A public training authority is equipping technical colleges and small-firm support centres, and will buy by open tender. It needs a vision picking cell with a flexible feeder: loose small parts are shaken apart, found by a camera, and picked by a four-axis SCARA arm, which shows each one to a second camera and sets it down.

1. Quantity: 120 cells a year, at a fixed price of about 35,000 euros each.
2. Parts: up to 100 g, and 3 to 8 mm across where they are gripped. The store holds 2 litres, and the feeder works with 1.5 kg at once.
3. Parts are spread over a lit area of at least 330 x 220 mm. The first camera resolves 0.2 mm per pixel over it, and the arm picks anywhere in it.
4. The arm is rated for 1 kg at the tool flange.
5. Rate: 12 parts a minute, each seen from below.
6. Floor space, with the arm parked: 1.65 x 1.1 m, including the operator's screen and keyboard. Height: 2.0 m.
7. Mass: 220 kg at most. Two people roll it between rooms, and it stands firm at work.
8. Supply: one 230 V, 10 A socket, and air at 6 bar.
9. A stop button within reach on all four sides. The site provides the guard, so the cell needs a protective stop input to ISO 10218-1. A gripped part isn't dropped when the power fails.
10. College technicians change any motor or belt with hand tools.
11. The maker builds special machines and has its own sheet-metal and machine shop. It can't grind or cut gears, and two fitters build each cell.

# The design

**What must lie within reach**

The lit area, the second camera and the set-down place must all lie inside one arm's ring of reach. I size the tray first: 382 x 269 mm inside, over a backlight of 372 x 248. With J1 beside the tray, its near wall is 216 mm from the axis, and a part lying 8 mm from both walls of the farthest corner is 545 mm away. Links of 225 and 325 mm reach 550. With J2 folded to 140° they come in to 210. Ring light and table stand in front, each with its middle inside the same ring.

The deck is 800 x 650 mm, of 12 mm steel. A 20 mm plate would be stiffer, but adds 0.8 x 0.65 x 0.008 x 7,850 = 33 kg. That takes the estimated 205 kg to 238, over the limit. The hopper stands on a riser that overhangs the rear edge by 196 mm; a deck long enough to carry it would cost another 15 kg in plate alone. Screen and keyboard go on a bent pole at the right, because a screen on the deck would stand in the arm's sweep.

The arm stands on a 167 mm pedestal. At the top of the stroke the finger tips are 207 mm above the deck, 13 above the tray's rim. A pedestal 20 mm lower would drag them through it. The 150 mm stroke takes them down to 57, below the ring light's face at 68, so every station is within the stroke.

**Shaking parts apart, and topping them up**

Four voice coils at the corners lift an aluminium frame that carries an acetal floor and rim. One central vibrator would be cheaper, but could only bounce the tray; with separate coils it also rocks and walks a heap off the walls. A bounce of 1.5 mm at 20 Hz gives (2π x 20)² x 0.0015 = 24 m/s², over twice gravity, so parts leave the floor. Some 5 kg of tray and 1.5 kg of parts then need about 156 N without help from the springs. The coils give 300 N at peak and 100 N continuously, so the tray shakes in bursts.

The hopper's trough stands on two leaf springs leaning 15°, driven by a magnet. Each leaf is 52 x 0.6 mm and free over 32 mm, which makes 24 x 206,000 x 0.936 / 32³ = 141 N/mm for the pair. Some 2 kg of trough working against 5 kg of base then resonates near 50 Hz. Leaves of 0.8 mm would put it near 77 Hz, so the strip's thickness must be held closely, and its free length too.

**Seeing the tray past the arm**

The top light hangs 655 mm above the deck, 95 above the arm's cover. The camera looks through a 30 mm hole in it. A box frame round the deck would be stiffer, but would close off the sides where people load and teach. I take two 18 mm stainless posts on the left, with clamped booms. Ground bar is bought to size, since the shop can't grind. Posts, booms and cross rod are solid; the other rods are tube with a 3 mm wall, which keeps 80% of the stiffness at 56% of the mass. The price of the open sides is that the posts give about 0.1 mm per newton at the booms.

The second camera sits under the deck and looks up through a glass window and the ring light.

**The arm's joints**

J1 and J2 use the same size 17 strain wave set, 50 to 1, the same 50 x 66 x 8 crossed roller bearing and the same hub. A smaller set at J2 would save weight, but one kind of joint shares hubs, rings and spares, and the price needs that.

Stretched out, with 1 kg on the flange, I estimate the inertia about J1 at 5.3 x 0.365² + 1.4 x 0.55² + 0.08 = 1.2 kg m². The reducer's 34 N m peak accelerates that at 28 rad/s², so a half turn at 450°/s takes 0.7 s. The 200 W motor gives 0.64 x 50 = 32 N m before losses, against the reducer's rated 16, so the controller has to limit it. At J2, 0.32 x 50 = 16 N m before losses leaves about 12. The arm's weight tilts J1's bearing with 28 N m; at a pitch diameter of 58 mm that equals about 1 kN. With both joints at full speed the arm also pulls outward with some 500 N, up to 100 mm above the bearing, which makes about 3.2 kN in all, against a rating of 5.1 kN.

For J3 and J4 I use one hollow ball screw spline, 12 mm across, with two rotating nuts. A separate slide with a motor on it would put more mass at the tip. J3's belt and 20 mm lead turn 0.32 N m into 0.32 x 1.5 x 2π / 0.02 = 151 N before losses; quill, gripper and load weigh 14 N. Its brake holds as much. J4 is geared 54/16 x 32/14 = 7.7 to 1, for 2 N m rated.

The gripper presses with about 27 N a jaw. At a friction of 0.15 that holds 8 N, and a 100 g part needs about 4 with J1 at full speed. With J2 at full speed too it would need 12, so the controller must slow the arm for heavy parts. A two-coil valve stays where it is without power, and a check valve keeps the air in.

**Making 120 a year**

The arm's base and links are sand-cast in A356 and machined at the seats. Milled from solid, the second link alone would start as a billet of nearly 10 kg. Castings need draft, and 2 mm of stock on the faces to be milled. The frame is welded from 40 x 3 mm tube; panels, brackets and riser are laser-cut, and bent where they need it. Clamps are bar or block, reamed and slit. The arm's cover is moulded in 2 mm ABS. At this volume its mould is the tool I would cost first, but a thermoformed shell 228 mm deep would thin badly. Motors, reducers, bearings, screw spline, cameras, lights and the cabinet's electrics are bought.

**Leads, assembly and service**

One conduit with a 10 mm bore carries the motor cores and the air hose from base to second link. It ends on a plate fixed to the link, so the cover slides up along the conduit with all leads in place. The arm's supply comes up through the deck to one plug in the base's flank.

The fitters build cabinet, feeder, hopper and arm aside. The feeder is screwed to the deck from below, before the deck goes on the cabinet; hopper, pedestal and arm follow from above. The drive plate goes on the second link complete with quill, motors and belts, set by two dowel sleeves. J2's motor flange has screws of its own and lifts out while the bearing stays clamped. J1's motor comes out downward with its wave generator, so the whole arm must come off the pedestal first.

**Check against the brief**

1. Price: not costed; parts and hours must be priced before the bid. The shared joints, the castings and the bought bar serve it.
2. Parts: met. The jaws close from 10 to 2 mm, and the trough holds about 2.8 litres to the brim. Shaking 1.5 kg is to be tested.
3. Lit area: met, 372 x 248. Resolution: about 0.16 mm per pixel. Whether the light's hole cuts off the far corner is to be tested; the lens's pupil must lie within about 12 mm of its front. Picking: met on reach, but at the rear edge of the 330 mm asked for, the tool passes the hopper's lip by only 1.5 mm, with its fittings turned away. The trough's swing takes 0.5 mm of that, and its rubber mounts more, so the hopper must move back, its lip still inside the tray's wall. Nearer the lip, the tray must walk parts out.
4. Payload: the drives and J1's bearing carry 1 kg; the quill's bending, fully lowered and at speed, is to be tested.
5. Rate: three swings of 0.7 s, six strokes of 0.2, and 1 s for gripping, pictures and shaking make 4.3 s a part against 5; to be tested, with the camera posts' sway.
6. Space: met, about 1.48 x 0.97 m and 1.80 m high.
7. Mass: to be weighed. I estimate 205 kg, only 15 under the limit: 127 for deck and cabinet, 12 for the electrics and 66 for all the rest. Castors with screw-down feet roll it, but at 0.97 m deep it needs a wide door, or the hopper taken off; the buyer must be asked for the doors' width. Firm standing isn't shown: stretched out with both joints at full speed, the arm's 500 N act 1.17 m up and tip with 585 N m, while the weight on feet 0.27 m from the middle resists with 543. The feet must stand wider, or the controller cap both speeds together.
8. Supply: met, 1,500 W or 6.5 A.
9. Stops: met for the four buttons, one on each side. The guard socket has two channels, but performance level d, which ISO 10218-1 asks of its stop, has still to be worked out. Holding a part without power lasts as long as the air does; to be tested, and if it fails, the gripper must be one that a spring closes.
10. Service: met with hand tools, though J1's motor is a long job, and for a belt round the quill the gripper, lower stop collar and drive plate come off.
11. Making: met for the shop, as ground bar, reducers and pulleys are bought; castings, cover, coil springs and the feeder's driver board must be ordered outside. How long two fitters need for a cell is yet to be worked out.

One more weak spot: the buffers at the ends of J1 and J2 bear the drives' peak torque and a blow at teaching speed. At full speed the controller must brake the axis before it gets there. If it fails to, J1 arrives with 0.5 x 1.2 x 7.85² = 37 J, which the stops aren't made for. That need is missed: before release the stops of both joints must be enlarged, and tested, to hold the arm at full speed with 1 kg on the flange, without help from the drives. J1 can give up a few degrees of swing for that, but J2 can't: folded only to 135°, the links come in to 230 mm, and parts along the tray's near wall would be out of reach. Even over 5° of swing, or 5.6 mm at J1's pin, 37 J takes 37 / 0.0056 = 6,600 N on average, over ten times what the drive's peak torque puts there. Still to be worked out are the size and squeeze of the buffers, the pins and their threads in the cast link, the base's flank and J1's bearing under such a blow, and how J2's stop can do its share within the present swing. The model still has the smaller stops at both joints.

design.py (build123d, millimetres) builds the pieces and their assembly, and ends with product, the parts list, where each made piece names the folder of its shop programs. Part 1 of 6:

FILE: design.py
"""Flexible feeder vision picking cell: tray feeder, hopper, four-axis SCARA arm, two cameras and their lights on a cabinet."""
import math
from bisect import bisect
from functools import cache
from itertools import accumulate

from build123d import *


# Metric screws: pitch, clearance hole, counterbore, and the rim of an ISO 10642 head
PITCH = {3: 0.5, 4: 0.7, 5: 0.8, 6: 1, 8: 1.25, 10: 1.5, 12: 1, 16: 1.5}
CLEAR = {3: 3.4, 4: 4.5, 5: 5.5, 6: 6.6, 8: 9}
COUNTERBORE = {3: 6, 4: 8, 6: 11}
COUNTERSINK = {3: 6.72, 4: 8.96, 5: 11.2, 6: 13.44}
UPWARD, DOWNWARD, RIGHT, LEFT, BACK, FRONT = (0, 0, 1), (0, 0, -1), (1, 0, 0), (-1, 0, 0), (0, 1, 0), (0, -1, 0)
CUT = Mode.SUBTRACT

# Cabinet
DECK_L, DECK_W, DECK_T, DECK_R = 800, 650, 12, 4
DECK_Z = 800
TUBE, TUBE_WALL, TUBE_R = 40, 3, 4
SKIN_T, SHELF_T = 2, 4
RIVET_HOLE, RIVET_HEAD, RIVET_L = 7, 9, 10  # countersunk rivet nuts M5 in the frame
CASTOR_H, CASTOR_WHEEL, CASTOR_HOLES = 100, 63, (29, 29)
CASTOR_PLATE, CASTOR_PLATE_T = 100, 8
FRAME_X, FRAME_Y = DECK_L / 2 - SKIN_T - TUBE / 2, DECK_W / 2 - SKIN_T - TUBE / 2
FRAME_LOW = CASTOR_H + CASTOR_PLATE_T
FRAME_H = DECK_Z - DECK_T - FRAME_LOW
SHELF_Z = FRAME_LOW + TUBE + SHELF_T
SKIN_SCREWS = (70, 570)  # heights above the frame's foot
SKIN_GAP = 1
GRIP_L, GRIP_H, GRIP_DEPTH, GRIP_PIER = 332, 20, 18, 48  # two long recessed grips in the front, under the deck
GRIP_RELIEF = (2, 6)
RAIL_SETBACK = 20  # the upper front rail lies behind the grips
VENT_H, VENT_DOWN = 4, 62
STOP_BUTTON, RESET_BUTTON = (290, 510), (220, 510)
SIDE_STOP, REAR_STOP = (120, 590), (-150, 590)  # a stop button in each side and in the back, at hand from keyboard and hopper
SAFETY_SOCKETS = [(200, 260), (240, 260)]  # in the back: guard door or light curtain, and enabling switch
SIDE_HOLE, RIGHT_HOLE = (100, 440), (160, 330)  # cable entries
HANDLE_L, HANDLE_H, HANDLE_X, HANDLE_Z = 90, 60, 240, 500
MAINS_X, AIR_X, MAINS_Z, MAIN_SWITCH_Z = -310, -140, 200, 560
UNITS = {  # cabinet electrics: length, width, height, x, y
    "Arm controller": (300, 200, 130, 185, 130),
    "Vision computer": (200, 180, 70, 220, -150),
    "Power supply": (225, 124, 41, -200, 40),
    "Light controller": (120, 90, 60, -250, -170),
    "Safety block": (340, 80, 90, -170, 180),
    "Gripper valve": (70, 30, 40, -60, -170),
}
UNIT_EAR, UNIT_PITCH = 8, 17
SHELF_EARTHS, DECK_EARTH, EARTH_NUT_H = [(-330, 120), (60, -240)], (-260, 130), 4.7
REAR_EARTH, PANEL_EARTH = (310, 310), (200, 240)
ENTRY_L, ENTRY_W, RING_ENTRY_D = 70, 22, 14  # rubber cable entries in the deck
FEEDER_ENTRY, ARM_ENTRY, ARM_ENTRY_AT = [(x, 5) for x in (-30, -10, 10, 30)], [(-20, 10), (0, 8), (20, 2)], (28, 118)  # place and size of each hole; the arm's entry lies behind the pedestal
CLIP_BAND, CLIP_W, CLIP_REACH, SMALL_WASHER_T = 1.2, 10, 8, 0.8  # nylon P-clips, and ISO 7089 M4

# Feeder
FEEDER_AT = (-153, -22)
FEEDER_L, FEEDER_W, FEEDER_H, FEEDER_R = 506, 285, 194, 15
TUB_H, TUB_LIP, TUB_FLOOR, TUB_WALL = 46, 10, 8, 7
TUB_HOLES = (110, 90)  # four M5 from below
SHELL_T, SHELL_H, SHELL_GAP = 1.5, 89, 100
PORT_W, PORT_LOW, PORT_SCREW_X, PORT_SCREW_Z = 124, 4, 56, (14, 51, 128)
PORT_SOCKETS = [(30, 62), (-30, 62), (26, 41), (0, 41), (-26, 41)]  # power, RS485; top light, PLC out, PLC in: low, so that their plugs lie under the hopper
PORT_WINDOWS = {"Ethernet socket": (6, 62, 16, 16), "USB socket": (-12, 62, 7, 14), "Terminal strip": (0, 25, 32, 9), "Rocker switch": (-38, 20, 12.7, 19)}
PORT_LAMPS = [(x, 14) for x in (-14, 0, 14)]
PLUG_L, LATCHED_PLUG_L = 48, 30  # straight plugs: M12, and square
CODINGS = {  # M12 connectors to IEC 61076-2: no plug fits a socket of another kind. Each coding is drawn as two keys, so many degrees apart
    "Power": ("T-coded, 4 poles 63 V 12 A", 160), "Data": ("B-coded, 5 poles 60 V 4 A", 125), "Signal": ("A-coded, 8 poles 30 V 2 A", 90), "Safety": ("A-coded, 12 poles 30 V 1.5 A", 55)}
MOUNT_D, MOUNT_H, MOUNT_STUD = 20, 15, 8  # rubber mounts
MOUNT_AT = (105, 150)
ACTUATOR_PLATE, ACTUATOR_WINDOW, ACTUATOR_NOTCH, ACTUATOR_T = (262, 484), (170, 330), (88, 24), 8
ACTUATOR_TOP = TUB_FLOOR + MOUNT_H + ACTUATOR_T
COIL_AT, COIL_D, COIL_STATOR, COIL_L, COIL_SCREW = (75, 217), 44, 55, 73, 11
BOBBIN, BOBBIN_CAP, COIL_GAP, COIL_THREAD = (29.6, 34.4), 14, 1.5, 12
SEAT_D, SEAT_T, SEAT_SPIGOT, SEAT_H = 58, 4, 45.5, 17
COIL_LEAD, LEAD_HOLE_D, LEG_THREAD, LEG_FLATS = 14, 8, 14, (10, 8)
SPRING_D, SPRING_WIRE, SPRING_FREE = 58, 6, 100
SPRING_SHIM = 2  # picked from 0 to 4 for each tray spring to set the tray at mid-stroke; it lifts its corner by 0.8 a millimetre
STOP_AT, STOP_POST_H, TRAY_TRAVEL, TRAY_ROCK = (120, 228), 74, 1.5, 0.39  # further out than the coils, so that the stops also end roll and pitch
FEED_HEADING = 30  # the way that parts are walked, from the right toward the rear
BUFFER_T, SHOULDER_D, SHOULDER_L, WASHER_T = 2.5, 8, 50, 1.6
BUSH_D, BUSH_BORE, BUSH_CUP, BUSH_FLANGE, BUSH_FLOOR = 18, 8.2, 13, 22, 6
CLIP_GROOVE, CLIP_SLOT, CLIP_T = 17, 1.3, 1.2  # DIN 471
COUNTER_D, COUNTER_WIRE, COUNTER_FREE = 12.4, 1.6, 50
TRAY_Z, TRAY_FRAME_T, TRAY_WINDOW, SIDE_SLOT = 138, 12, (253, 376), (1, 360)
TRAY_L, TRAY_W, TRAY_R, TRAY_DEPTH = 382, 269, 6, 28
TRAY_FLOOR_T, TRAY_LEDGE, TRAY_GROOVE_PITCH, TRAY_GROOVE, TRAY_GROOVE_W = 4, 4, 16, 0.5, 1.5
RIM_H = FEEDER_H - TRAY_Z - TRAY_FRAME_T
FLOOR_H = RIM_H - TRAY_DEPTH
GASKET_T, GASKET_SQUEEZED = 2, 1.4
FLOOR_SCREW_X, FLOOR_SCREW_Y, FLOOR_HOLE, FLOOR_SINK = 131, (-150, -50, 50, 150), 3.8, (6.5, 1.8)
RIM_SCREWS_AT, RIM_HOLE, RIM_SINK, RIM_STEP = [(134, 202), (91, 243)], 5.5, (11, 5.5), 2
RIM_POCKETS, RIM_POCKET_H = [((32, 36), STOP_AT), ((54, 41), (55, 225.5))], 32  # over the guide screws, and to save weight
NOTCH_D, NOTCH_H, NOTCH_DEPTH, NOTCH_DOWN = 50, 9, 19.5, 8  # finger notch in each end
BACKLIGHT, BACKLIGHT_AT, SERVICE_HOLE = (248, 372, 12), (70, 140), 15
BOARD_W, BOARD_L, BOARD_T, BOARD_HOLES, BOARD_Y, BOARD_STAND = 110, 100, 1.6, (50, 45), 70, 10
BOARD_PLUGS = {"supply": (30, 40), "RS485": (12, 42), "Ethernet": (-5, 42), "inputs and outputs": (-27, 42), "backlight": (0, -42), "lamps": (-47, 29), "top light": (47, 28),
               "coil 1": (-47, -24), "coil 2": (-47, 6), "coil 3": (47, -24), "coil 4": (47, 6)}

# Hopper: x runs from its back to its lip
HOPPER_Y, RISER_H, RISER_W, RISER_L, RISER_FOOT, RISER_T = 520, 76, 124, 252, 22, 3
RISER_SCREWS = (208, 240)
HOPPER_L, HOPPER_W, HOPPER_H, HOPPER_FEET, HOPPER_FEET_X = 250, 120, 47, (96, 44), 136
HOPPER_POCKET, PORT_POCKET, PORT_POCKET_X = (234, 64, 37), (18, 112), 17
HOPPER_SOCKETS, HOPPER_SWITCH_Y = (-45, -27, -9, 9, 27), 45  # inputs and outputs, RS485 twice, USB, power: all round M12
SIDE_PLUG, SIDE_LAMPS, SIDE_LAMP_Z = (163, 34), (181, 195), 45
HOPPER_TOP = MOUNT_H + HOPPER_H
LEAN, DRIVE_W, DRIVE_X, DRIVE_L = 15, 52, 85, 150
WEIGHT_H, CARRIER_H, TROUGH_Z = 30, 20, 143
LEAF_T, LEAF_ROWS, LEAF_SCREW_Y, LEAF_CLAMP, LEAF_CLAMP_T = 0.6, (22, 72), 14, 18, 4  # the clamps end flush with counterweight and carrier
MAGNET, MAGNET_X, MAGNET_GAP, ARMATURE_T = (44, 44, 24), 140, 1.5, 12
DRIVER_BOX, DRIVER_X, DRIVER_SLOT = (46, 52, 72), 27, (34, 11, 22)
CHEEK_GAP, ANGLE_X, ANGLE_L, ANGLE_LEG, ANGLE_SCREW = 2, 158, 100, 18, 37
TROUGH_L, TROUGH_W, TROUGH_H, TROUGH_T, TROUGH_BACK = 350, 110, 80, 1.5, 10
TROUGH_END = TROUGH_BACK + TROUGH_L
TROUGH_SLOPE, TROUGH_LIP = 35, 22
GATE_L, GATE_TAB, GATE_STRAP, GATE_SCREWS = 66, 18, 20, (18, 46)

# Camera stand
ROD, ROD_BORE, ROD_CHAMFER, SLIT = 18, 18.05, 0.5, 1.5
FRONT_POST_L = 1000
REAR_POST_L, BOOM_L, CROSS_TUBE_L, DROP_TUBE_L, STUB_L, ROD_WALL = 915, 230, 636, 185, 72, 3
FOOT, FOOT_T, FOOT_COLLAR, FOOT_H, FOOT_SCREWS = 42, 8, (36, 25), 42, (14, 17)
CLAMP, CLAMP_END, CLAMP_SCREW = 26, 20, 14
CLAMP_BEVEL = 1.5
CORNER_T, CORNER_FRONT, CORNER_BACK, CORNER_SIDE, CORNER_SOCKET = 26, 18, 50, 22, 30  # the block's faces count from the post's axis
SOCKET_END, SOCKET_NOSE, SOCKET_LAND, SOCKET_GAP, SOCKET_HEEL = 50, 20, 4, 2, (11, 16)  # the boom's socket tapers from the block to its nose
SOCKET_SCREWS_Y, SOCKET_GRIP = (21, 38), 8
BOOM_Z, CROSS_X, CROSS_STEP = DECK_Z + 870, -157, 24
LIGHT_GLAND = (-98, -190)
LIGHT_ARM_Z, LIGHT_ARM_STEP = DECK_Z + 692, 70
LIGHT_L, LIGHT_W, LIGHT_T, LIGHT_HOLE, LIGHT_RIM, LIGHT_Z = 434, 334, 13, 30, 8, DECK_Z + 655
HANGER_T, HANGER_SCREW = 10, 8
CAMERA_Y, CAMERA_Z, CAMERA_STEP = -43, DECK_Z + 735, 42
CAMERA, CAMERA_L, CAMERA_SCREWS, CAMERA_PLATE_T = 29, 42, (17, 10), 5
CAMERA_SEAT = CAMERA_STEP - CAMERA / 2 - CAMERA_PLATE_T
CAMERA_X = CROSS_X - CROSS_STEP - CAMERA_STEP
LENS_D, LENS_L, C_MOUNT = 29, 45, 25.4  # C-mount, 1 inch x 32 threads
LOW_CAMERA_Z = DECK_Z - 68

# Ring light and table
RING_AT, RING_D, RING_BORE, RING_H, RING_SCREW_R = (97, -205), 120, 62, 20, 45
STAND_W, STAND_L, STAND_H, STAND_FOOT, STAND_T, STAND_SCREW_Y = 116, 108, 48, 14, 2, 36
PEEP_D, PANE_D, PANE_T = 54, 64, 2
TABLE_AT, TABLE, TABLE_T, TABLE_INSET = (260, -212), (140, 180), 8, 9
LEG_D, LEG_H, LEG_STUD, LEG_RELIEF = 12, 124, 7.5, 1.5

# Pedestal and arm; the arm's heights count from the pedestal's top
J1_AT, PEDESTAL_H = (198, 57), 167
PEDESTAL_TUBE, PEDESTAL_WALL, PEDESTAL_R, PEDESTAL_T = 90, 4, 10, 12
PLATE_L, PLATE_W, PLATE_R, PLATE_X, PLATE_BOLTS = 138, 108, 12, 22, (56, 47)
PLATE_VENT = 16  # lets the air out of the tube as it is welded
FOOT_DOWEL, FOOT_DOWEL_X, BASE_DOWEL, BASE_DOWELS_AT = (8, 20), 58, (5, 16), [(60, -48), (-20, 48)]
ARM_1, ARM_2, J1_POSE, J2_POSE, TOOL_POSE = 225, 325, -65, 121, 108  # 550 of reach takes in the whole tray
J1_RANGE, J2_RANGE, STROKE, J3_POSE, J3_OVERTRAVEL = 130, 140, 150, 10, 2
DRAFT, CAST_STOCK = 1.2, 2
BASE_R, BASE_REAR, BASE_REAR_W, BASE_REAR_R, BASE_WALL = 46, 90, 38, 10, 4.2
BASE_FLANGE, BASE_FILLET, BASE_STEP, BASE_TOP, BASE_RAMP = 6, 2, 89, 103, (8, 46)
BASE_FITTING_X, BASE_SOCKET_Z = 74, 32
HATCH, HATCH_AT, HATCH_T, HATCH_SCREW, HATCH_EARTH = (38, 66), (47, 45, 48), 3, 29, (-8, -14)  # plate in the base's far flank
HATCH_WINDOW, HATCH_R, HATCH_WALL, HATCH_PAD = (30, 49), 4.5, 14, (46, 48, 85)  # the cast pad's width, face and height
ARM_SOCKET, ARM_SOCKET_X, BASE_CLIP_Z = (12, 40), 6, 68
MASTER_D, J1_MASTER, J1_MASTER_AT, J2_MASTER_R = 5, -120, (48, -29), 70  # a pin through the first link sets J1 to that angle, and J2 to zero
J1_Z, J2_Z = 104, 133  # outer faces of the two crossed roller bearings
LINK_R, LINK_BEVEL, LINK_BEVEL_X = (39.5, 35), 6, 12
LINK_UNDER, LINK_TOP = [(80, 110), (155, 103)], [(42, 134), (155, 123)]
LINK_PARTING = 116
# Hard stops, a polyurethane buffer on a steel pin: each meets under 2 degrees past its range, inside which the controller brakes the axis.
# They bear the drive's peak torque, 0.6 kN, and a blow at the 250 mm/s of teaching. J1's meets the base's flank.
STOPS = {  # distance from the axis, height of the seat, thread and its length, collar across and high, pin, buffer across and high
    "J1": (64, 110.5, 8, 12, 16, 3, 9, 16, 12), "J2": (48, 122.5, 8, 10, 14, 2, 8, 14, 12)}
STOP_LIP, STOP_RELIEF = 2, 2.5
STOP_GROOVE_W, STOP_GROOVE_TOP = 16, 140  # J2's stop stands on the first link and runs in this groove under the second
FORE_UNDER, SEAM = [(60, 128), (285, 154.5)], 165
FORE_FLOOR, FORE_POCKET, FORE_POCKET_AT, FORE_EARTH = 158, (42, 62), (251, -7), (20, -48)
FORE_TROUGH, FORE_TROUGH_R, FORE_WALL = [(78, 38), (206, 13)], 12, 6  # the cast hollow: centres of its corners, and its floor
RELEASE_X, RELEASE_Z, RELEASE_BOSS, RELEASE_L = 180, 135, 17, 18  # brake release button in a boss under the link
FORE_POSTS, FORE_POST_D, SLEEVE_D, SLEEVE_SEAT = [(284, -18), (243, 38), (186, 38), (190, -36)], 12, 6, 4  # the first and the third have dowel sleeves
COVER_ROWS = [  # height, rear end, and the radii of rear, shoulder and nose
    (SEAM, -87, 62, 52, 40), (200, -80, 60.5, 51, 38.2), (221, -70, 57.5, 50.2, 37.1), (235, -45, 54, 49.4, 36.4), (248, 0, 50.5, 48.4, 35.8), (260, 40, 47.5, 47.4, 35.2),
    (275, 85, 45, 46.4, 34.4), (293, 117, 43, 45.2, 33.5), (313, 142, 41, 43.8, 32.5), (336, 154, 39, 42, 31.3), (360, 162, 37, 40, 30)]
COVER_TOP, COVER_DOME, COVER_BROW = 393, 25, 1.6  # the dome draws in by so much all round, and by so many times more at the nose
COVER_WALL, COVER_SHOULDER, MOULD_DRAFT = 2, 262, 0.6
COVER_SCREW_R, COVER_SCREW_ANGLE, TAIL_SCREW_R, TAIL_SCREW_ANGLE = 35.5, 72, 56, 160  # about the centres of nose and rear
COVER_SEAT, GROOVE_D = 8, 6.5
COVER_SLOT = 2  # the rear screws stand in slots, as the moulding's length scatters
COVER_FITTING, FITTING_D, FITTING_SEAT, CONDUIT_D, CONDUIT_BORE = (-42, 14, 227), 24, 3, 13, 10
BUNDLE_D, BUNDLE_Y, HOSE_D, HOSE_Y, GRIP_NUT_L = 7.5, 1.1, 2, -3.9, 16  # cores and air hose side by side in the conduit
HARNESS_POST, HARNESS_POST_R, HARNESS_POST_ANGLE, HARNESS_T = 55, 35, 140, 3
JUNCTION, JUNCTION_AT, JUNCTION_SCREW, BATTERY_AT = (28, 16, 14), (0, -34), 9, (205, -30)
HOSE_POST, HOSE_POST_AT = 90, (277, -26)  # holds the hose at mid-stroke

# Joints 1 and 2, measured from the bearing's outer face toward the output
BEARING_BORE, BEARING_OD, BEARING_B = 50, 66, 8
RETAINER_D, RETAINER_BORE, RETAINER_T, RETAINER_PCD, RETAINER_N = 80, 59, 5, 72, 8
HUB_FLANGE, HUB_FLANGE_T, HUB_BORE, HUB_TOP, HUB_PCD, HUB_N = 55, 3, 44.6, 14.4, 36, 8
SHIM_T = 0.2  # picked so that the bearing's inner ring is nipped by 0.02 when the link seats on the hub
RING_NIP = 0.1  # the outer ring stands so far out of its seat, and the bearing ring bears on it
BOSS_D, LINK_SEAT, CAP_D, CAP_T = 56, 20, 48, 1.5
SPLINE_OD, SPLINE_W, SPLINE_PCD, SPLINE_N, SPLINE_SEAT = 60, 6.5, 54, 12, -15  # cup set size 17
CUP_D, CUP_WALL, CUP_END, CUP_BOSS, CUP_BOSS_T, CUP_BORE, CUP_PCD, CUP_N = 43, 0.6, 6.4, 27.2, 3.6, 10, 19, 6
GENERATOR_D, GENERATOR_HUB, GENERATOR_L, CUP_CLAMP_T = 41, 18.8, 11.1, 5
HUB_DOWEL, HUB_DOWEL_SEAT, DOWEL_SLOT, PRY_NOTCH = (3, 10), 6, 1, (10, 5, 6)
HOUSING_END, FLANGE_D, ORING_CORD = -19.5, 78, 1
J2_RING_TURN = Rot(0, 0, 180 / RETAINER_N)  # its screws lie between those of the motor flange
J1_MOTOR_Z, J2_MOTOR_Z = -33, -30
SHAFT_D, SHAFT_FLAT = 8, 3.5
SERVOS = {  # side, length with absolute encoder, pilot, bolt circle, screws, flange
    "200 W": (60, 69.5, 50, 70, 4, 6), "100 W": (40, 68.5, 30, 46, 2, 4), "100 W braked": (40, 109, 30, 46, 2, 4)}

# Joints 3 and 4
QUILL_D, QUILL_BORE, QUILL_LEAD, QUILL_LOW = 12, 5, 20, 110
QUILL_FLAT, SWIVEL_STUD, SWIVEL_H, SWIVEL_BARB, SWIVEL_TURN = 6, 5, 8, (11.5, 4.5), 200
NUT_D, NUT_RING, NUT_FLANGE, NUT_FLANGE_T, NUT_PCD, NUT_RING_L = 24, 36, 52, 4, 44, 12
PARALLEL_KEY_B, PARALLEL_KEY_H, PARALLEL_KEY_L, PARALLEL_KEY_CHAMFER = 4, 4, 10, 0.2  # DIN 6885 A
KEY_SEAT, KEY_WAY = 2.5, 1.8
SPLINE_NUT_Z, SCREW_NUT_Z = 152, 204
DRIVE_PLATE_Z, DRIVE_PLATE_T = 192, 8
DRIVE_PLATE_TOP = DRIVE_PLATE_Z + DRIVE_PLATE_T
DRIVE_PLATE_OUTLINE = [(178, 45), (182, -44), (268, -43), (298, -26), (310, -16), (310, 16), (298, 28), (276, 44)]
MOTOR_PLATE, MOTOR_PLATE_T, MOTOR_PLATE_SCREWS, TENSION, TAB_R = 40, 5, (-4, 24.5), 6, 5.5
J3_MOTOR_AT, J4_MOTOR_AT, IDLER_AT, QUILL_AT = (273, 14), (217, 14), (244, -21), (ARM_2, 0)
IDLER_D, IDLER_H, IDLER_EAR, IDLER_EAR_T, IDLER_LIP, IDLER_FLAT_END = 22, 26, (15, -12), 4, 1, 0.5
IDLER_BEARING = (8, 16, 5)  # 688
LOW_BELT_Z, HIGH_BELT_Z, BELT_W, PULLEY_FLANGE, MOTOR_SHAFT_L = 167.5, 179.5, 9, 0.8, 25
PULLEY_W = BELT_W + 0.4 + 2 * PULLEY_FLANGE
PULLEYS = {  # teeth, pitch, flanges, bore, hub length; the large ones have no flanges, so that a belt slides on sideways
    "Spline pulley": (32, 5, False, NUT_D, 0), "Screw pulley": (42, 3, False, NUT_D, 0), "J3 motor pulley": (28, 3, True, SHAFT_D, 7),
    "Small idler pulley": (14, 5, True, SHAFT_D, 7), "Large idler pulley": (54, 3, False, SHAFT_D, 1.5), "J4 motor pulley": (16, 3, True, SHAFT_D, 7)}
PULLEY_HUB = 16
COLLAR_D, COLLAR_T, COLLAR_EAR, COLLAR_SCREW, COLLAR_GAP = 18, 6, (28, 5), 10.5, 1
BUMPER_D, BUMPER_T = 20, 3
QUILL_TOP = SCREW_NUT_Z + STROKE - J3_POSE + J3_OVERTRAVEL + BUMPER_T + COLLAR_T

# Gripper
ADAPTER_D, ADAPTER_H, ADAPTER_SOCKET, ADAPTER_SCREW = 30, 21, 14, 10.5
ADAPTER_SEAT, ADAPTER_SLIT_Z, ADAPTER_CLAMP_Z, ADAPTER_CLAMP_SEAT = 5, 8.25, 15, 6
ADAPTER_PILOT, TOOL_DOWEL, TOOL_DOWEL_AT = (9, 1.5), (2, 6), (5, 8)
ADAPTER_WAY, ADAPTER_SEAL, ADAPTER_PORT_Z, NIPPLE_H = 4, (9, 1.2), 3.5, 7.5  # the O-ring 6 x 1.5 is squeezed by 20%
TOOL_Z = QUILL_LOW + ADAPTER_SOCKET - ADAPTER_H
GRIPPER, GRIPPER_RAIL, GRIPPER_THREAD = (26, 18, 30), (32, 12, 5), 6
JAW_X, JAW, JAW_TRAVEL, JAW_H, TANG_H, TANG_T, PINION_D = 8.5, 8, 4, 10, 7.5, 3, 4
FINGER_T, FINGER_L, FINGER_W, FINGER_TIP, FINGER_GAP = 3, 35.5, 7, 2, 10  # the gap closes to 2
FINGER_SHANK, FINGER_CRANK = 3.2, (19, 28)  # the long finger's shank, and how far down it is cranked in
SHORT_FINGER_L, SHORT_FINGER_T = 21.5, 4
FINGER_PIN, FINGER_PIN_BORE = (2, 20), 2.05  # a blackened pin, set in the short finger's tip with retaining compound, meets the long finger

# Monitor station
MONITOR_AT, MONITOR_TURN, MONITOR_TILT = (803, 266, 1283), -53, 5
MONITOR, MONITOR_BEZEL, MONITOR_CHIN = (424, 14, 258), 6, 14
VESA, VESA_Y = 75, 24  # VESA 75
BRACKET_W, BRACKET_T, BRACKET_TOP, BRACKET_KNEE, BRACKET_LOW, BRACKET_SWEEP, BRACKET_FOOT = 92, 4, 50, -196, -262, -35, -130
BRACKET_WINDOW, BRACKET_HOLES = (34, 40, -129), (8, -171)
KEY_SHELF, KEY_SHELF_AT, KEY_SHELF_T, KEY_SHELF_LIP = (392, 116), (-16, -105), 2, 10
KEYBOARD, KEYBOARD_AT, KEY_PITCH = (320, 96, 11), (-2, -106), 17
POLE_AT, POLE_Z, POLE_TOP, POLE_D, POLE_WALL, POLE_BEND = (1005, 92), 400, 1340, 40, 3, 120  # a bent tube on the cabinet's right side carries the station
POLE_PLATE, POLE_PLATE_T, POLE_SCREWS, POLE_VENT = (60, 150), 8, (10, 55), 16
POLE_REACH = POLE_AT[0] - DECK_L / 2 - POLE_PLATE_T
SWING_BAR, SWING_COLLAR, SWING_LUG, SWING_PLATE, SWING_PLATE_T, SWING_HEAD = (28, 44), 52, 30, 96, 2, 40  # the bought arm from the pole to the monitor


# ---------------------------------------------------------------- Features that many pieces have
def on(x, y, z, way=UPWARD):
    """A place on a face; way points out of it."""
    return Location(Plane((x, y, z), z_dir=way))


def corners(dx, dy, z, way=UPWARD, x=0, y=0):
    return [on(x + i * dx, y + j * dy, z, way) for i in (-1, 1) for j in (-1, 1)]


def circle_of(pcd, count, z, way=UPWARD, start=0, x=0, y=0):
    turns = [math.radians(start + 360 * k / count) for k in range(count)]
    return [on(x + pcd / 2 * math.cos(a), y + pcd / 2 * math.sin(a), z, way) for a in turns]


def within(frames, places, lift=0):
    """The places as they lie in each frame, lifted off their face by what a screw clamps there."""
    return [f * p * Pos(0, 0, lift) for f in (frames if isinstance(frames, list) else [frames]) for p in places]


def lifted(places, lift):
    return within(Pos(), places, lift)


def drill(places, d, depth):
    with Locations(*places):
        Cylinder(d / 2, depth, align=(Align.CENTER, Align.CENTER, Align.MAX), mode=CUT)


def tap(places, m, depth):
    """A blind thread; its core hole goes three pitches further."""
    drill(places, m, depth)
    drill(places, m - PITCH[m], depth + 3 * PITCH[m])


def countersink(places, m, depth):
    with Locations(*places):
        CounterSinkHole(CLEAR[m] / 2, COUNTERSINK[m] / 2, depth, 90)


def rivet_holes(places):
    with Locations(*places):
        CounterSinkHole(RIVET_HOLE / 2, RIVET_HEAD / 2, TUBE_WALL, 90)


def counterbore(places, m, head, depth):
    drill(places, COUNTERBORE[m], head)
    drill(places, CLEAR[m], depth)


def slab(length, width, z0, z1, r=0, x=0, y=0, mode=Mode.ADD, taper=0):
    with BuildSketch(Plane.XY.offset(z0)) as plan:
        with Locations((x, y)):
            RectangleRounded(length, width, r) if r else Rectangle(length, width)
    extrude(plan.sketch, amount=z1 - z0, taper=taper, mode=mode)


def disc(d, z0, z1, x=0, y=0, mode=Mode.ADD):
    with Locations((x, y, (z0 + z1) / 2)):
        Cylinder(d / 2, abs(z1 - z0), mode=mode)


def drafted_boss(d, z0, z1, x=0, y=0, mode=Mode.ADD, draft=DRAFT + 0.3):
    """A round boss that is d across at z1 and widens toward z0."""
    wide = d / 2 + abs(z1 - z0) * math.tan(math.radians(draft))
    with Locations((x, y, (z0 + z1) / 2)):
        Cone(*((wide, d / 2) if z1 > z0 else (d / 2, wide)), abs(z1 - z0), mode=mode)


def turned(points):
    """Revolves a half section of (diameter, z) about z."""
    with BuildSketch(Plane.XZ) as half:
        with BuildLine():
            Polyline(*[(d / 2, z) for d, z in points], close=True)
        make_face()
    revolve(half.sketch, axis=Axis.Z)


def prism(points, plane, half_width, radius=0, rounded=(), mode=Mode.ADD):
    """Extrudes a polygon to both sides of its plane; the corners listed in rounded get the radius."""
    with BuildSketch(plane) as side:
        with BuildLine():
            Polyline(*points, close=True)
        make_face()
        if rounded:
            fillet([v for v in side.vertices() if any(math.dist((v.X, v.Y), points[k]) < 0.01 for k in rounded)], radius)
    extrude(side.sketch, amount=half_width, both=True, mode=mode)


def hull(circles, z=0):
    """The face that a band round the circles (x, y, r; anticlockwise) encloses."""
    pairs = list(zip(circles, circles[1:] + circles[:1]))
    normals = [math.atan2(b[1] - a[1], b[0] - a[0]) - math.acos((a[2] - b[2]) / math.dist(a[:2], b[:2])) for a, b in pairs]
    rim = lambda c, turn: (c[0] + c[2] * math.cos(turn), c[1] + c[2] * math.sin(turn), z)
    edges = []
    for k, (a, b) in enumerate(pairs):
        before, sweep = normals[k - 1], (normals[k] - normals[k - 1]) % math.tau
        edges += [Edge.make_three_point_arc(rim(a, before), rim(a, before + sweep / 2), rim(a, normals[k])), Edge.make_line(rim(a, normals[k]), rim(b, normals[k]))]
    return Face(Wire(edges))


def folded(points, t, plane, half_width, r=None):
    """Extrudes a strip of sheet, bent to inner radius r; the points run along one face, and the metal lies to their left."""
    r, line = r or t, [Vector(*p) for p in points]
    ways = [(b - a).normalized() for a, b in zip(line, line[1:])]
    lefts = [Vector(-w.Y, w.X) for w in ways]
    other = [p + (a + b) * (t / (1 + a.dot(b))) for p, a, b in zip(line, lefts[:1] + lefts, lefts + lefts[-1:])]
    with BuildSketch(plane) as side:
        with BuildLine():
            Polyline(*line, *other[::-1], close=True)
        make_face()
        for k in range(1, len(line) - 1):
            outer, inner = (line[k], other[k]) if ways[k - 1].cross(ways[k]).Z > 0 else (other[k], line[k])
            for corner, radius in ((outer, r + t), (inner, r)):
                fillet(side.vertices().sort_by_distance(corner)[0], radius)
    extrude(side.sketch, amount=half_width, both=True)


def slots(places, length, d, depth):
    """Slots along each place's x; length is between their centres."""
    for place in places:
        with BuildSketch(Plane(place)) as slot:
            SlotCenterToCenter(length, d)
        extrude(slot.sketch, amount=-depth, mode=CUT)


def threads(places, m, depth, male=False, pitch=None):
    return [{"male": male, "d": m, "pitch": pitch or PITCH[m], "from": tuple(p.position), "to": tuple((p * Pos(0, 0, -depth)).position)} for p in places]


# ---------------------------------------------------------------- Standard parts
@cache
def make_screw(standard, m, length):
    key = {3: 2.5, 4: 3, 5: 4, 6: 5, 8: 6}[m] if standard == "ISO4762" else {3: 1.5, 4: 2, 5: 2.5, 6: 3}[m] if standard == "ISO4026" else {3: 2, 4: 2.5, 5: 3, 6: 4}[m]
    d = {"ISO4762": {3: 5.5, 4: 7, 5: 8.5, 6: 10, 8: 13}[m], "ISO7380": 1.9 * m, "ISO10642": 2.24 * m, "ISO4026": m}[standard]
    top = {"ISO4762": m, "ISO7380": 0.55 * m}.get(standard, 0)
    head = {"ISO4762": [(m, 0), (d, 0), (d, 0.9 * m), (d - 0.2 * m, m)], "ISO7380": [(m, 0), (d, 0), (d, 0.08 * m), (0.82 * d, 0.33 * m), (0.52 * d, top)],
            "ISO10642": [(m, (m - d) / 2), (d, 0)], "ISO4026": [(m, 0)]}[standard]
    with BuildPart() as screw:
        turned([(0, -length), (0.76 * m, -length), (m, 0.12 * m - length), *head, (0, top)])
        with BuildSketch(Plane.XY.offset(top)):
            RegularPolygon(key / 2, 6, major_radius=False)
        extrude(amount=-0.42 * m, mode=CUT)
    return screw.part


def make_nut(m, flats, height):
    with BuildPart() as nut:
        with BuildSketch():
            RegularPolygon(flats / 2, 6, major_radius=False)
            Circle(m / 2, mode=CUT)
        extrude(amount=height)
    return nut.part


def make_ring(outer, inner, height, edge=0):
    """Washers, sleeves, bearing rings, and the room of a coil spring."""
    with BuildPart() as ring:
        disc(outer, 0, height)
        disc(inner, 0, height, mode=CUT)
        if edge:
            chamfer(ring.edges().filter_by(GeomType.CIRCLE), edge)
    return ring.part


def make_dowel(d, length):
    with BuildPart() as dowel:
        disc(d, 0, length)
        chamfer(dowel.edges().filter_by(GeomType.CIRCLE), d / 10)
    return dowel.part


def make_circlip():
    with BuildPart() as clip:
        with BuildSketch():
            with Locations((0, 0.5)):
                Circle(CLIP_GROOVE / 2 + 1.9)
            with Locations((-3.8, -10), (3.8, -10)):
                RectangleRounded(4, 4.6, 1)
                Circle(1, mode=CUT)
            Circle(CLIP_GROOVE / 2, mode=CUT)
            Rectangle(3.6, CLIP_GROOVE, align=(Align.CENTER, Align.MAX), mode=CUT)
        extrude(amount=CLIP_T)
    return clip.part


def make_standoff(m, flats, length):
    """Its stud and its tapped hole are two diameters long."""
    with BuildPart() as standoff:
        with BuildSketch():
            RegularPolygon(flats / 2, 6, major_radius=False)
        extrude(amount=length)
        disc(m, -2 * m, 0)
        disc(m, length - 2 * m, length, mode=CUT)
    return standoff.part


def make_rivet_nut():
    """As it is set in the frame's wall, flush with z = 0."""
    back, sink = -TUBE_WALL, (RIVET_HOLE - RIVET_HEAD) / 2
    with BuildPart() as nut:
        turned([(5.6, 0), (RIVET_HEAD, 0), (RIVET_HOLE, sink), (RIVET_HOLE, back), (9.4, back), (9.4, back - 1.2), (6.9, back - 1.2), (6.9, -RIVET_L), (5, -RIVET_L), (5, 5.5 - RIVET_L), (5.6, 5.5 - RIVET_L)])
    return nut.part


def make_clinch_nut():
    with BuildPart() as nut:
        turned([(3, -0.9), (4.2, -0.9), (4.2, 0), (6.3, 0), (6.3, 1.5), (3, 1.5)])
    return nut.part


def make_rubber_mount():
    with BuildPart() as mount:
        turned([(0, 9), (6, 9), (6, 0), (MOUNT_D, 0), (MOUNT_D, 2), (MOUNT_D - 2, MOUNT_H / 2), (MOUNT_D, MOUNT_H - 2), (MOUNT_D, MOUNT_H), (6, MOUNT_H), (6, MOUNT_H + MOUNT_STUD), (0, MOUNT_H + MOUNT_STUD)])
    return mount.part


def coding_keys(kind, d, z0, z1, mode):
    for turn in (0, math.radians(CODINGS[kind][1])):
        disc(d, z0, z1, 4.3 * math.cos(turn), 4.3 * math.sin(turn), mode)


def make_panel_socket(kind):
    """M12 round socket; the panel's face is z = 0."""
    with BuildPart() as socket:
        turned([(0, -8), (12, -8), (12, 0), (16, 0), (16, 2.5), (12, 2.5), (12, 10), (9, 10), (9, 4), (0, 4)])
        coding_keys(kind, 1.6, 4, 10, Mode.ADD)
    return socket.part


def make_round_plug(kind):
    """Straight M12 plug, as it sits on its socket."""
    with BuildPart() as plug:
        turned([(12, 3), (15, 3), (15, 15), (13, 16), (14, PLUG_L - 12), (8, PLUG_L), (0, PLUG_L), (0, 4.5), (8.8, 4.5), (8.8, 10), (12, 10)])
        coding_keys(kind, 1.8, 4.5, 10, CUT)
    return plug.part


def make_socket_cap():
    with BuildPart() as cap:
        turned([(12, 3), (15, 3), (15, 11), (14, 12), (0, 12), (0, 10), (12, 10)])
    return cap.part


def make_push_switch():
    with BuildPart() as switch:
        turned([(0, -8), (12, -8), (12, 0), (16, 0), (16, 2), (9, 2), (9, 4), (0, 4.5)])
    return switch.part


def make_release_button():
    """Flush, so that nothing brushes it in."""
    with BuildPart() as button:
        turned([(0, -RELEASE_L), (10, -RELEASE_L), (10, -12), (12, -12), (12, 0), (14, 0), (14, 0.7), (12.4, 1.5), (9, 1.5), (9, 1.8), (0, 1.8)])
    return button.part


def clip_axis(d):
    """Where a P-clip holds its cable, which runs along y."""
    return Pos(-CLIP_REACH - d / 2, 0, d / 2 + CLIP_BAND)


def make_p_clip(d):
    """As it is screwed down; its screw stands on the z axis."""
    x, _, z = clip_axis(d).position
    with BuildPart() as clip:
        with BuildSketch(Plane.XZ):
            with Locations((x, 0)):
                Rectangle(CLIP_W / 2 - x, 2 * CLIP_BAND, align=Align.MIN)
            with Locations((x, z)):
                Circle(d / 2 + CLIP_BAND)
                Circle(d / 2, mode=CUT)
        extrude(amount=CLIP_W / 2, both=True)
        drill([on(0, 0, 2 * CLIP_BAND)], 4.4, 2 * CLIP_BAND)
    return clip.part


def make_snap_in(width, height, panel, behind, mouth=True):
    """A square socket, switch or handle with a bezel and two barbs; the panel's face is z = 0."""
    front, side = 1.5, width / 2 - 0.1
    with BuildPart() as part:
        slab(2 * side, height - 0.2, -behind, 0)
        slab(width + 2, height + 2, 0, front, 0.5)
        prism([(-side - 0.5, -panel), (side + 0.5, -panel), (side, -panel - 3), (-side, -panel - 3)], Plane.XZ, height / 4)
        if mouth:
            slab(width - 2, height - 2, 2 - behind, front, mode=CUT)
            slab(width - 1, height / 2, -7, -3.5, mode=CUT)  # for the plug's latches
        else:
            slab(width - 2, height - 2, 1 - behind, 0, mode=CUT)
            prism([(-height / 2 + 1, front), (height / 2 - 1, front), (height / 2 - 1, front + 3)], Plane.YZ, width / 2 - 1)
    return part.part


def make_latched_plug(width, height):
    """The plug of a square socket, as it sits in it."""
    side = width / 2 - 1.1
    with BuildPart() as plug:
        slab(2 * side, height - 2.2, -7.5, 1.5)
        slab(width, height, 1.5, LATCHED_PLUG_L, 2)
        prism([(-side - 0.5, -3.5), (side + 0.5, -3.5), (side, -6.5), (-side, -6.5)], Plane.XZ, height / 4 - 0.2)
        slab(2 * side - 1.6, height - 3.8, -7.5, 1, mode=CUT)
    return plug.part


def make_lamp():
    with BuildPart() as lamp:
        turned([(0, -8), (3.9, -8), (3.9, -SHELL_T - 2.5), (4.7, -SHELL_T), (3.9, -SHELL_T), (3.9, 0), (5.5, 0), (5.5, 1), (3, 2.5), (0, 3)])
        disc(2.9, -7.5, 0, mode=CUT)
    return lamp.part


def make_conduit_fitting():
    with BuildPart() as fitting:
        turned([(CONDUIT_D + 0.4, 3), (CONDUIT_BORE + 0.5, 3), (CONDUIT_BORE + 0.5, -8), (16, -8), (16, 0), (FITTING_D, 0), (FITTING_D, 6), (FITTING_D - 3, 7), (FITTING_D - 3, 9), (FITTING_D, 10), (FITTING_D, 17), (FITTING_D - 3, 21), (CONDUIT_D + 4, 24), (CONDUIT_D + 0.4, 24)])
    return fitting.part


def make_cord_grip():
    """It is the conduit fitting's nut; its cap squeezes a slit rubber insert round the cores, and the hose has a hole of its own."""
    with BuildPart() as grip:
        add(make_nut(16, 19, 6))
        turned([(CONDUIT_BORE + 0.5, 6), (17, 6), (17, 8), (19, 8), (19, GRIP_NUT_L - 3), (14, GRIP_NUT_L), (0, GRIP_NUT_L), (0, 9), (CONDUIT_BORE + 0.5, 9)])
        disc(BUNDLE_D - 0.3, 9, GRIP_NUT_L, y=-BUNDLE_Y, mode=CUT)
        disc(HOSE_D, 9, GRIP_NUT_L, y=-HOSE_Y, mode=CUT)
    return grip.part


def make_button(head):
    """A switch for a 22 mm hole; the panel's face is z = 0."""
    with BuildPart() as button:
        turned([(0, -30), (22, -30), (22, 0), (30, 0), (30, 10), (20, 10), (20, 18), (head, 18), (head, 26), (head - 10, 31), (0, 32)])
    return button.part


def make_cord_gland():
    with BuildPart() as gland:
        turned([(9, -12), (20, -12), (20, 0), (26, 0), (26, 5), (20, 5), (20, 9), (26, 9), (26, 22), (19, 28), (9, 28)])
    return gland.part


def make_grommet():
    with BuildPart() as grommet:
        turned([(22, 3), (34, 3), (34, 0), (28, 0), (28, -SKIN_T), (31, -SKIN_T), (28, -SKIN_T - 3), (22, -SKIN_T - 3)])
    return grommet.part


def make_cable_entry(holes):
    """A split rubber insert that closes a slot in the deck round its leads."""
    with BuildPart() as entry:
        for grow, z0, z1 in ((0.3, -DECK_T, 0), (6, 0, 2)):
            with BuildSketch(Plane.XY.offset(z0)):
                SlotCenterToCenter(ENTRY_L, ENTRY_W + grow)
            extrude(amount=z1 - z0)
        for x, d in holes:
            drill([on(x, 0, 2)], d, DECK_T + 2)
    return entry.part


def make_deck_grommet():
    with BuildPart() as grommet:
        turned([(4, -DECK_T), (RING_ENTRY_D + 0.3, -DECK_T), (RING_ENTRY_D + 0.3, 0), (RING_ENTRY_D + 4, 0), (RING_ENTRY_D + 4, 2), (4, 2)])
    return grommet.part


def make_pane():
    with BuildPart() as pane:
        disc(PANE_D, 0, PANE_T)
    return pane.part


# ---------------------------------------------------------------- Cabinet
DECK_SCREWS = [on(s * FRAME_X, 0, 0) for s in (-1, 1)] + [on(0, s * (FRAME_Y - RAIL_SETBACK / 2), 0) for s in (-1, 1)]
FOOT_HOLES = corners(*FOOT_SCREWS, 0)
POSTS = [Pos(-FRAME_X, s * FRAME_Y, 0) for s in (-1, 1)]
LOW_FOOT = Pos(RING_AT[0] - CAMERA_STEP, RING_AT[1], -DECK_T) * Rot(0, 180, 0)
STAND_HOLES = corners((STAND_W + STAND_FOOT) / 2 + 1, STAND_SCREW_Y, 0)
TABLE_HOLES = corners(TABLE[0] / 2 - TABLE_INSET, TABLE[1] / 2 - TABLE_INSET, 0)
PLATE_HOLES = corners(*PLATE_BOLTS, 0, x=PLATE_X)
FOOT_DOWELS = [on(PLATE_X + s * FOOT_DOWEL_X, 0, 0) for s in (-1, 1)]
RISER_HOLES = [on(x, s * (RISER_W + RISER_FOOT + 2) / 2, 0) for x in RISER_SCREWS for s in (-1, 1)]
RISER = Pos(FEEDER_AT[0], HOPPER_Y, 0) * Rot(0, 0, -90)
FEEDER_CABLE_WAY = (FEEDER_AT[0], FEEDER_AT[1] + FEEDER_L / 2 + 26)
ARM_CABLE_WAY = (J1_AT[0] + ARM_ENTRY_AT[0], J1_AT[1] + ARM_ENTRY_AT[1])
RING_CABLE_WAY = (RING_AT[0], RING_AT[1] + RING_D / 2 + 30)
CASTOR_SCREWS = corners(*CASTOR_HOLES, 0, DOWNWARD)
DECK_STUDS = within(Pos(*TABLE_AT), TABLE_HOLES)
LEG_NUTS = [p for z in SKIN_SCREWS for p in (on(TUBE / 2, 0, z, RIGHT), on(0, TUBE / 2, z, BACK))]
POLE_HOLES = corners(*POLE_SCREWS, 0)
POLE_SEAT = Pos(POLE_AT[1], POLE_Z - FRAME_LOW)  # on the right panel
MULLION_NUTS = within(Pos(0, -TUBE / 2, POLE_Z - FRAME_LOW - TUBE) * Rot(90, 0, 0), POLE_HOLES)


def rail_nuts(half_span):
    """In the lower front rail the hole takes no nut, and vents the welded tube; in the lower rear one it takes the earth screw."""
    return [on(-RAIL_SETBACK / 2 * (half_span == FRAME_X), TUBE / 2, half_span - TUBE / 2, BACK)]


def unit_holes(length, width):
    return [on(s * (length / 2 + UNIT_EAR), s * (width / 2 - UNIT_EAR), 0) for s in (-1, 1)]


def unit_sockets(length):
    return int(length / 20)


def make_deck():
    """Its top is z = 0."""
    with BuildPart() as deck:
        slab(DECK_L, DECK_W, -DECK_T, 0, DECK_R)
        countersink(DECK_SCREWS, 5, DECK_T)
        drill([on(*DECK_EARTH, 0)], 5, DECK_T)
        drill([on(*RING_AT, 0)], PEEP_D, DECK_T)
        drill(within(Pos(*J1_AT), FOOT_DOWELS), FOOT_DOWEL[0], DECK_T)
        drill([on(*RING_CABLE_WAY, 0)], RING_ENTRY_D, DECK_T)
        slots([on(*FEEDER_CABLE_WAY, 0), on(*ARM_CABLE_WAY, 0)], ENTRY_L, ENTRY_W, DECK_T)
        drill(within(Pos(*FEEDER_AT), corners(*BACKLIGHT_AT, 0)), SERVICE_HOLE, DECK_T)  # under the backlight's screws
        drill(within(POSTS + [LOW_FOOT * Pos(0, 0, -DECK_T) * Rot(0, 180, 0)], FOOT_HOLES) + within(Pos(*RING_AT), STAND_HOLES), 4, DECK_T)
        drill(within(Pos(*J1_AT), PLATE_HOLES) + within(RISER, RISER_HOLES) + DECK_STUDS, 6, DECK_T)
        drill(within(Pos(*FEEDER_AT), corners(*TUB_HOLES, 0)), CLEAR[5], DECK_T)
    return deck.part


def box_tube(side, wall, r, length):
    slab(side, side, 0, length, r)
    slab(side - 2 * wall, side - 2 * wall, 0, length, r - wall, mode=CUT)


def make_frame_leg():
    with BuildPart() as leg:
        box_tube(TUBE, TUBE_WALL, TUBE_R, FRAME_H)
        rivet_holes(LEG_NUTS)
    return leg.part


def make_rail(half_span):
    with BuildPart() as rail:
        box_tube(TUBE, TUBE_WALL, TUBE_R, 2 * half_span - TUBE)
        rivet_holes(rail_nuts(half_span))
    return rail.part


def make_mullion():
    with BuildPart() as mullion:
        box_tube(TUBE, TUBE_WALL, TUBE_R, FRAME_H - 2 * TUBE)
        rivet_holes(MULLION_NUTS)
    return mullion.part


def make_castor_plate():
    with BuildPart() as plate:
        slab(CASTOR_PLATE, CASTOR_PLATE, 0, CASTOR_PLATE_T, TUBE_R)
        drill(CASTOR_SCREWS, 6, CASTOR_PLATE_T)
    return plate.part

def make_castor():
    """Its levelling foot is screwed down, so the wheel hangs free; the floor is z = 0."""
    with BuildPart() as castor:
        slab(76, 76, CASTOR_H - 3, CASTOR_H, 8)
        disc(56, CASTOR_H - 16, CASTOR_H - 3)
        prism([(-44, CASTOR_H - 16), (22, CASTOR_H - 16), (40, 40), (40, 26), (-44, 26)], Plane.XZ, 20, 8, [0, 1, 3, 4])
        with Locations((34, 0, CASTOR_WHEEL / 2 + 3)):
            Cylinder(CASTOR_WHEEL / 2, 26, rotation=(90, 0, 0))
        disc(16, 12, 26, -22)
        disc(46, 0, 12, -22)
        drill(corners(*CASTOR_HOLES, CASTOR_H), CLEAR[6], 3)
    return castor.part


def make_shelf():
    """Its top is z = 0."""
    with BuildPart() as shelf:
        slab(2 * FRAME_X + TUBE - 6, 2 * FRAME_Y - TUBE - 6, -SHELF_T, 0, 5)
        slab(2 * TUBE, TUBE + 10, -SHELF_T, 0, 3, FRAME_X + TUBE / 2 - 5, POLE_AT[1], CUT)  # round the mullion and its weld
        drill(DECK_SCREWS[:2] + [on(x, y, 0) for x, y in SHELF_EARTHS], CLEAR[5], SHELF_T)
        drill([Pos(x, y) * p for length, width, _, x, y in UNITS.values() for p in unit_holes(length, width)], 4, SHELF_T)
    return shelf.part


def skin(x0, x1, screws_x):
    """A panel seen from outside: y is the height above the frame's foot, and z = 0 its outer face."""
    slab(x1 - x0, FRAME_H - SKIN_GAP, -SKIN_T, 0, 2, (x0 + x1) / 2, (FRAME_H - SKIN_GAP) / 2)
    drill([on(x, y, 0) for x in screws_x for y in SKIN_SCREWS], 6, SKIN_T)


def make_front_panel():
    """One sheet; two tabs of its upper edge are bent in and up again as grips."""
    ledge, (relief, below) = FRAME_H - GRIP_H, GRIP_RELIEF
    with BuildPart() as panel:
        skin(SKIN_T - DECK_L / 2, DECK_L / 2 - SKIN_T, (-FRAME_X, FRAME_X))
        for x in (-(GRIP_PIER + GRIP_L) / 2, (GRIP_PIER + GRIP_L) / 2):
            slab(GRIP_L + 2 * relief, 2 * (GRIP_H + below), -SKIN_T, 0, 0, x, FRAME_H, CUT)
            folded([(FRAME_H - SKIN_GAP, -GRIP_DEPTH), (ledge, -GRIP_DEPTH), (ledge, 0), (ledge - 2 * below, 0)], SKIN_T, Plane.YZ.offset(x), GRIP_L / 2)
            slab(GRIP_L, VENT_H, -SKIN_T, 0, VENT_H / 3, x, FRAME_H - VENT_DOWN, CUT)
        drill([on(*PANEL_EARTH, 0)], CLEAR[5], SKIN_T)
        drill([on(*STOP_BUTTON, 0), on(*RESET_BUTTON, 0)], 22, SKIN_T)
    return panel.part


def side_skin(entry, stop):
    skin(SKIN_T - DECK_W / 2, DECK_W / 2 - SKIN_T, (-FRAME_Y, FRAME_Y))
    drill([on(*entry, 0)], 28, SKIN_T)
    drill([on(*stop, 0)], 22, SKIN_T)
    drill([on(*PANEL_EARTH, 0)], CLEAR[5], SKIN_T)


def make_side_panel():
    with BuildPart() as panel:
        side_skin(SIDE_HOLE, SIDE_STOP)
    return panel.part


def make_pole_panel():
    """The right side, through which the monitor's pole is screwed to the mullion."""
    with BuildPart() as panel:
        side_skin(RIGHT_HOLE, (-SIDE_STOP[0], SIDE_STOP[1]))
        drill(within(POLE_SEAT, POLE_HOLES), 6, SKIN_T)
    return panel.part


def make_rear_panel():
    with BuildPart() as panel:
        skin(SKIN_T - DECK_L / 2, DECK_L / 2 - SKIN_T, (-FRAME_X, FRAME_X))
        for side in (-1, 1):
            slab(HANDLE_L, HANDLE_H, -SKIN_T, 0, 0, side * HANDLE_X, HANDLE_Z, CUT)
        slots([on(0, y, 0) for low in (SKIN_SCREWS[0], HANDLE_Z) for y in range(low, low + 96, 16)], 200, 6, SKIN_T)  # vents
        drill([on(-MAINS_X, MAIN_SWITCH_Z, 0), on(*REAR_STOP, 0)], 22, SKIN_T)
        drill([on(x, y, 0) for x, y in SAFETY_SOCKETS], 12.3, SKIN_T)
        drill([on(-MAINS_X, MAINS_Z, 0)], 20.5, SKIN_T)
        drill([on(*REAR_EARTH, 0)], CLEAR[5], SKIN_T)
        drill([on(-AIR_X, MAINS_Z, 0)], 28, SKIN_T)
    return panel.part


def make_unit(length, width, height):
    """A cased unit with two mounting ears, and a row of sockets on top."""
    with BuildPart() as unit:
        slab(length, width, 0, height - 4, 3)
        slab(length + 4 * UNIT_EAR, width, 0, 2, 3)
        with Locations((0, 0, height - 2)):
            with GridLocations(UNIT_PITCH, 0, unit_sockets(length), 1):
                Box(14, 14, 4)
        drill(lifted(unit_holes(length, width), 2), CLEAR[4], 2)
    return unit.part


# ---------------------------------------------------------------- Feeder
TUB_MOUNTS = corners(*MOUNT_AT, TUB_FLOOR)
TUB_POSTS = corners(*BACKLIGHT_AT, 0, DOWNWARD)
TUB_STANDOFFS = corners(*BOARD_HOLES, TUB_FLOOR, y=BOARD_Y)
PORT = Location(Plane((0, FEEDER_L / 2, 0), x_dir=LEFT, z_dir=BACK))
PORT_SCREWS = [[on(s * PORT_SCREW_X, z, 0) for s in (-1, 1)] for z in PORT_SCREW_Z]
STOP_POSTS = corners(*STOP_AT, ACTUATOR_T)
COIL_SCREWS = [on(0, s * COIL_SCREW, 0) for s in (-1, 1)]
BUSH_LOW = ACTUATOR_TOP + STOP_POST_H + BUFFER_T + TRAY_TRAVEL - TRAY_Z
BUSH_TOP = ACTUATOR_TOP + STOP_POST_H + SHOULDER_L - WASHER_T - TRAY_TRAVEL - TRAY_Z
SPRING_L = TRAY_Z - ACTUATOR_TOP - 2 * SEAT_T - SPRING_SHIM
COUNTER_L = BUSH_TOP + TRAY_TRAVEL - BUSH_LOW - BUSH_FLOOR
NOTCH_FLOOR = RIM_H - NOTCH_DOWN - NOTCH_H
FLOOR_SCREWS = [on(s * FLOOR_SCREW_X, y, 0) for s in (-1, 1) for y in FLOOR_SCREW_Y]
RIM_SCREWS = [p for spot in RIM_SCREWS_AT for p in corners(*spot, 0)]


def tub_lip():
    inset = SHELL_T + 0.2
    with BuildPart() as lip:
        slab(FEEDER_W - 2 * inset, FEEDER_L - 2 * inset + 0.2, TUB_H, TUB_H + TUB_LIP, FEEDER_R - inset + 0.5, y=0.1)
    return lip.part
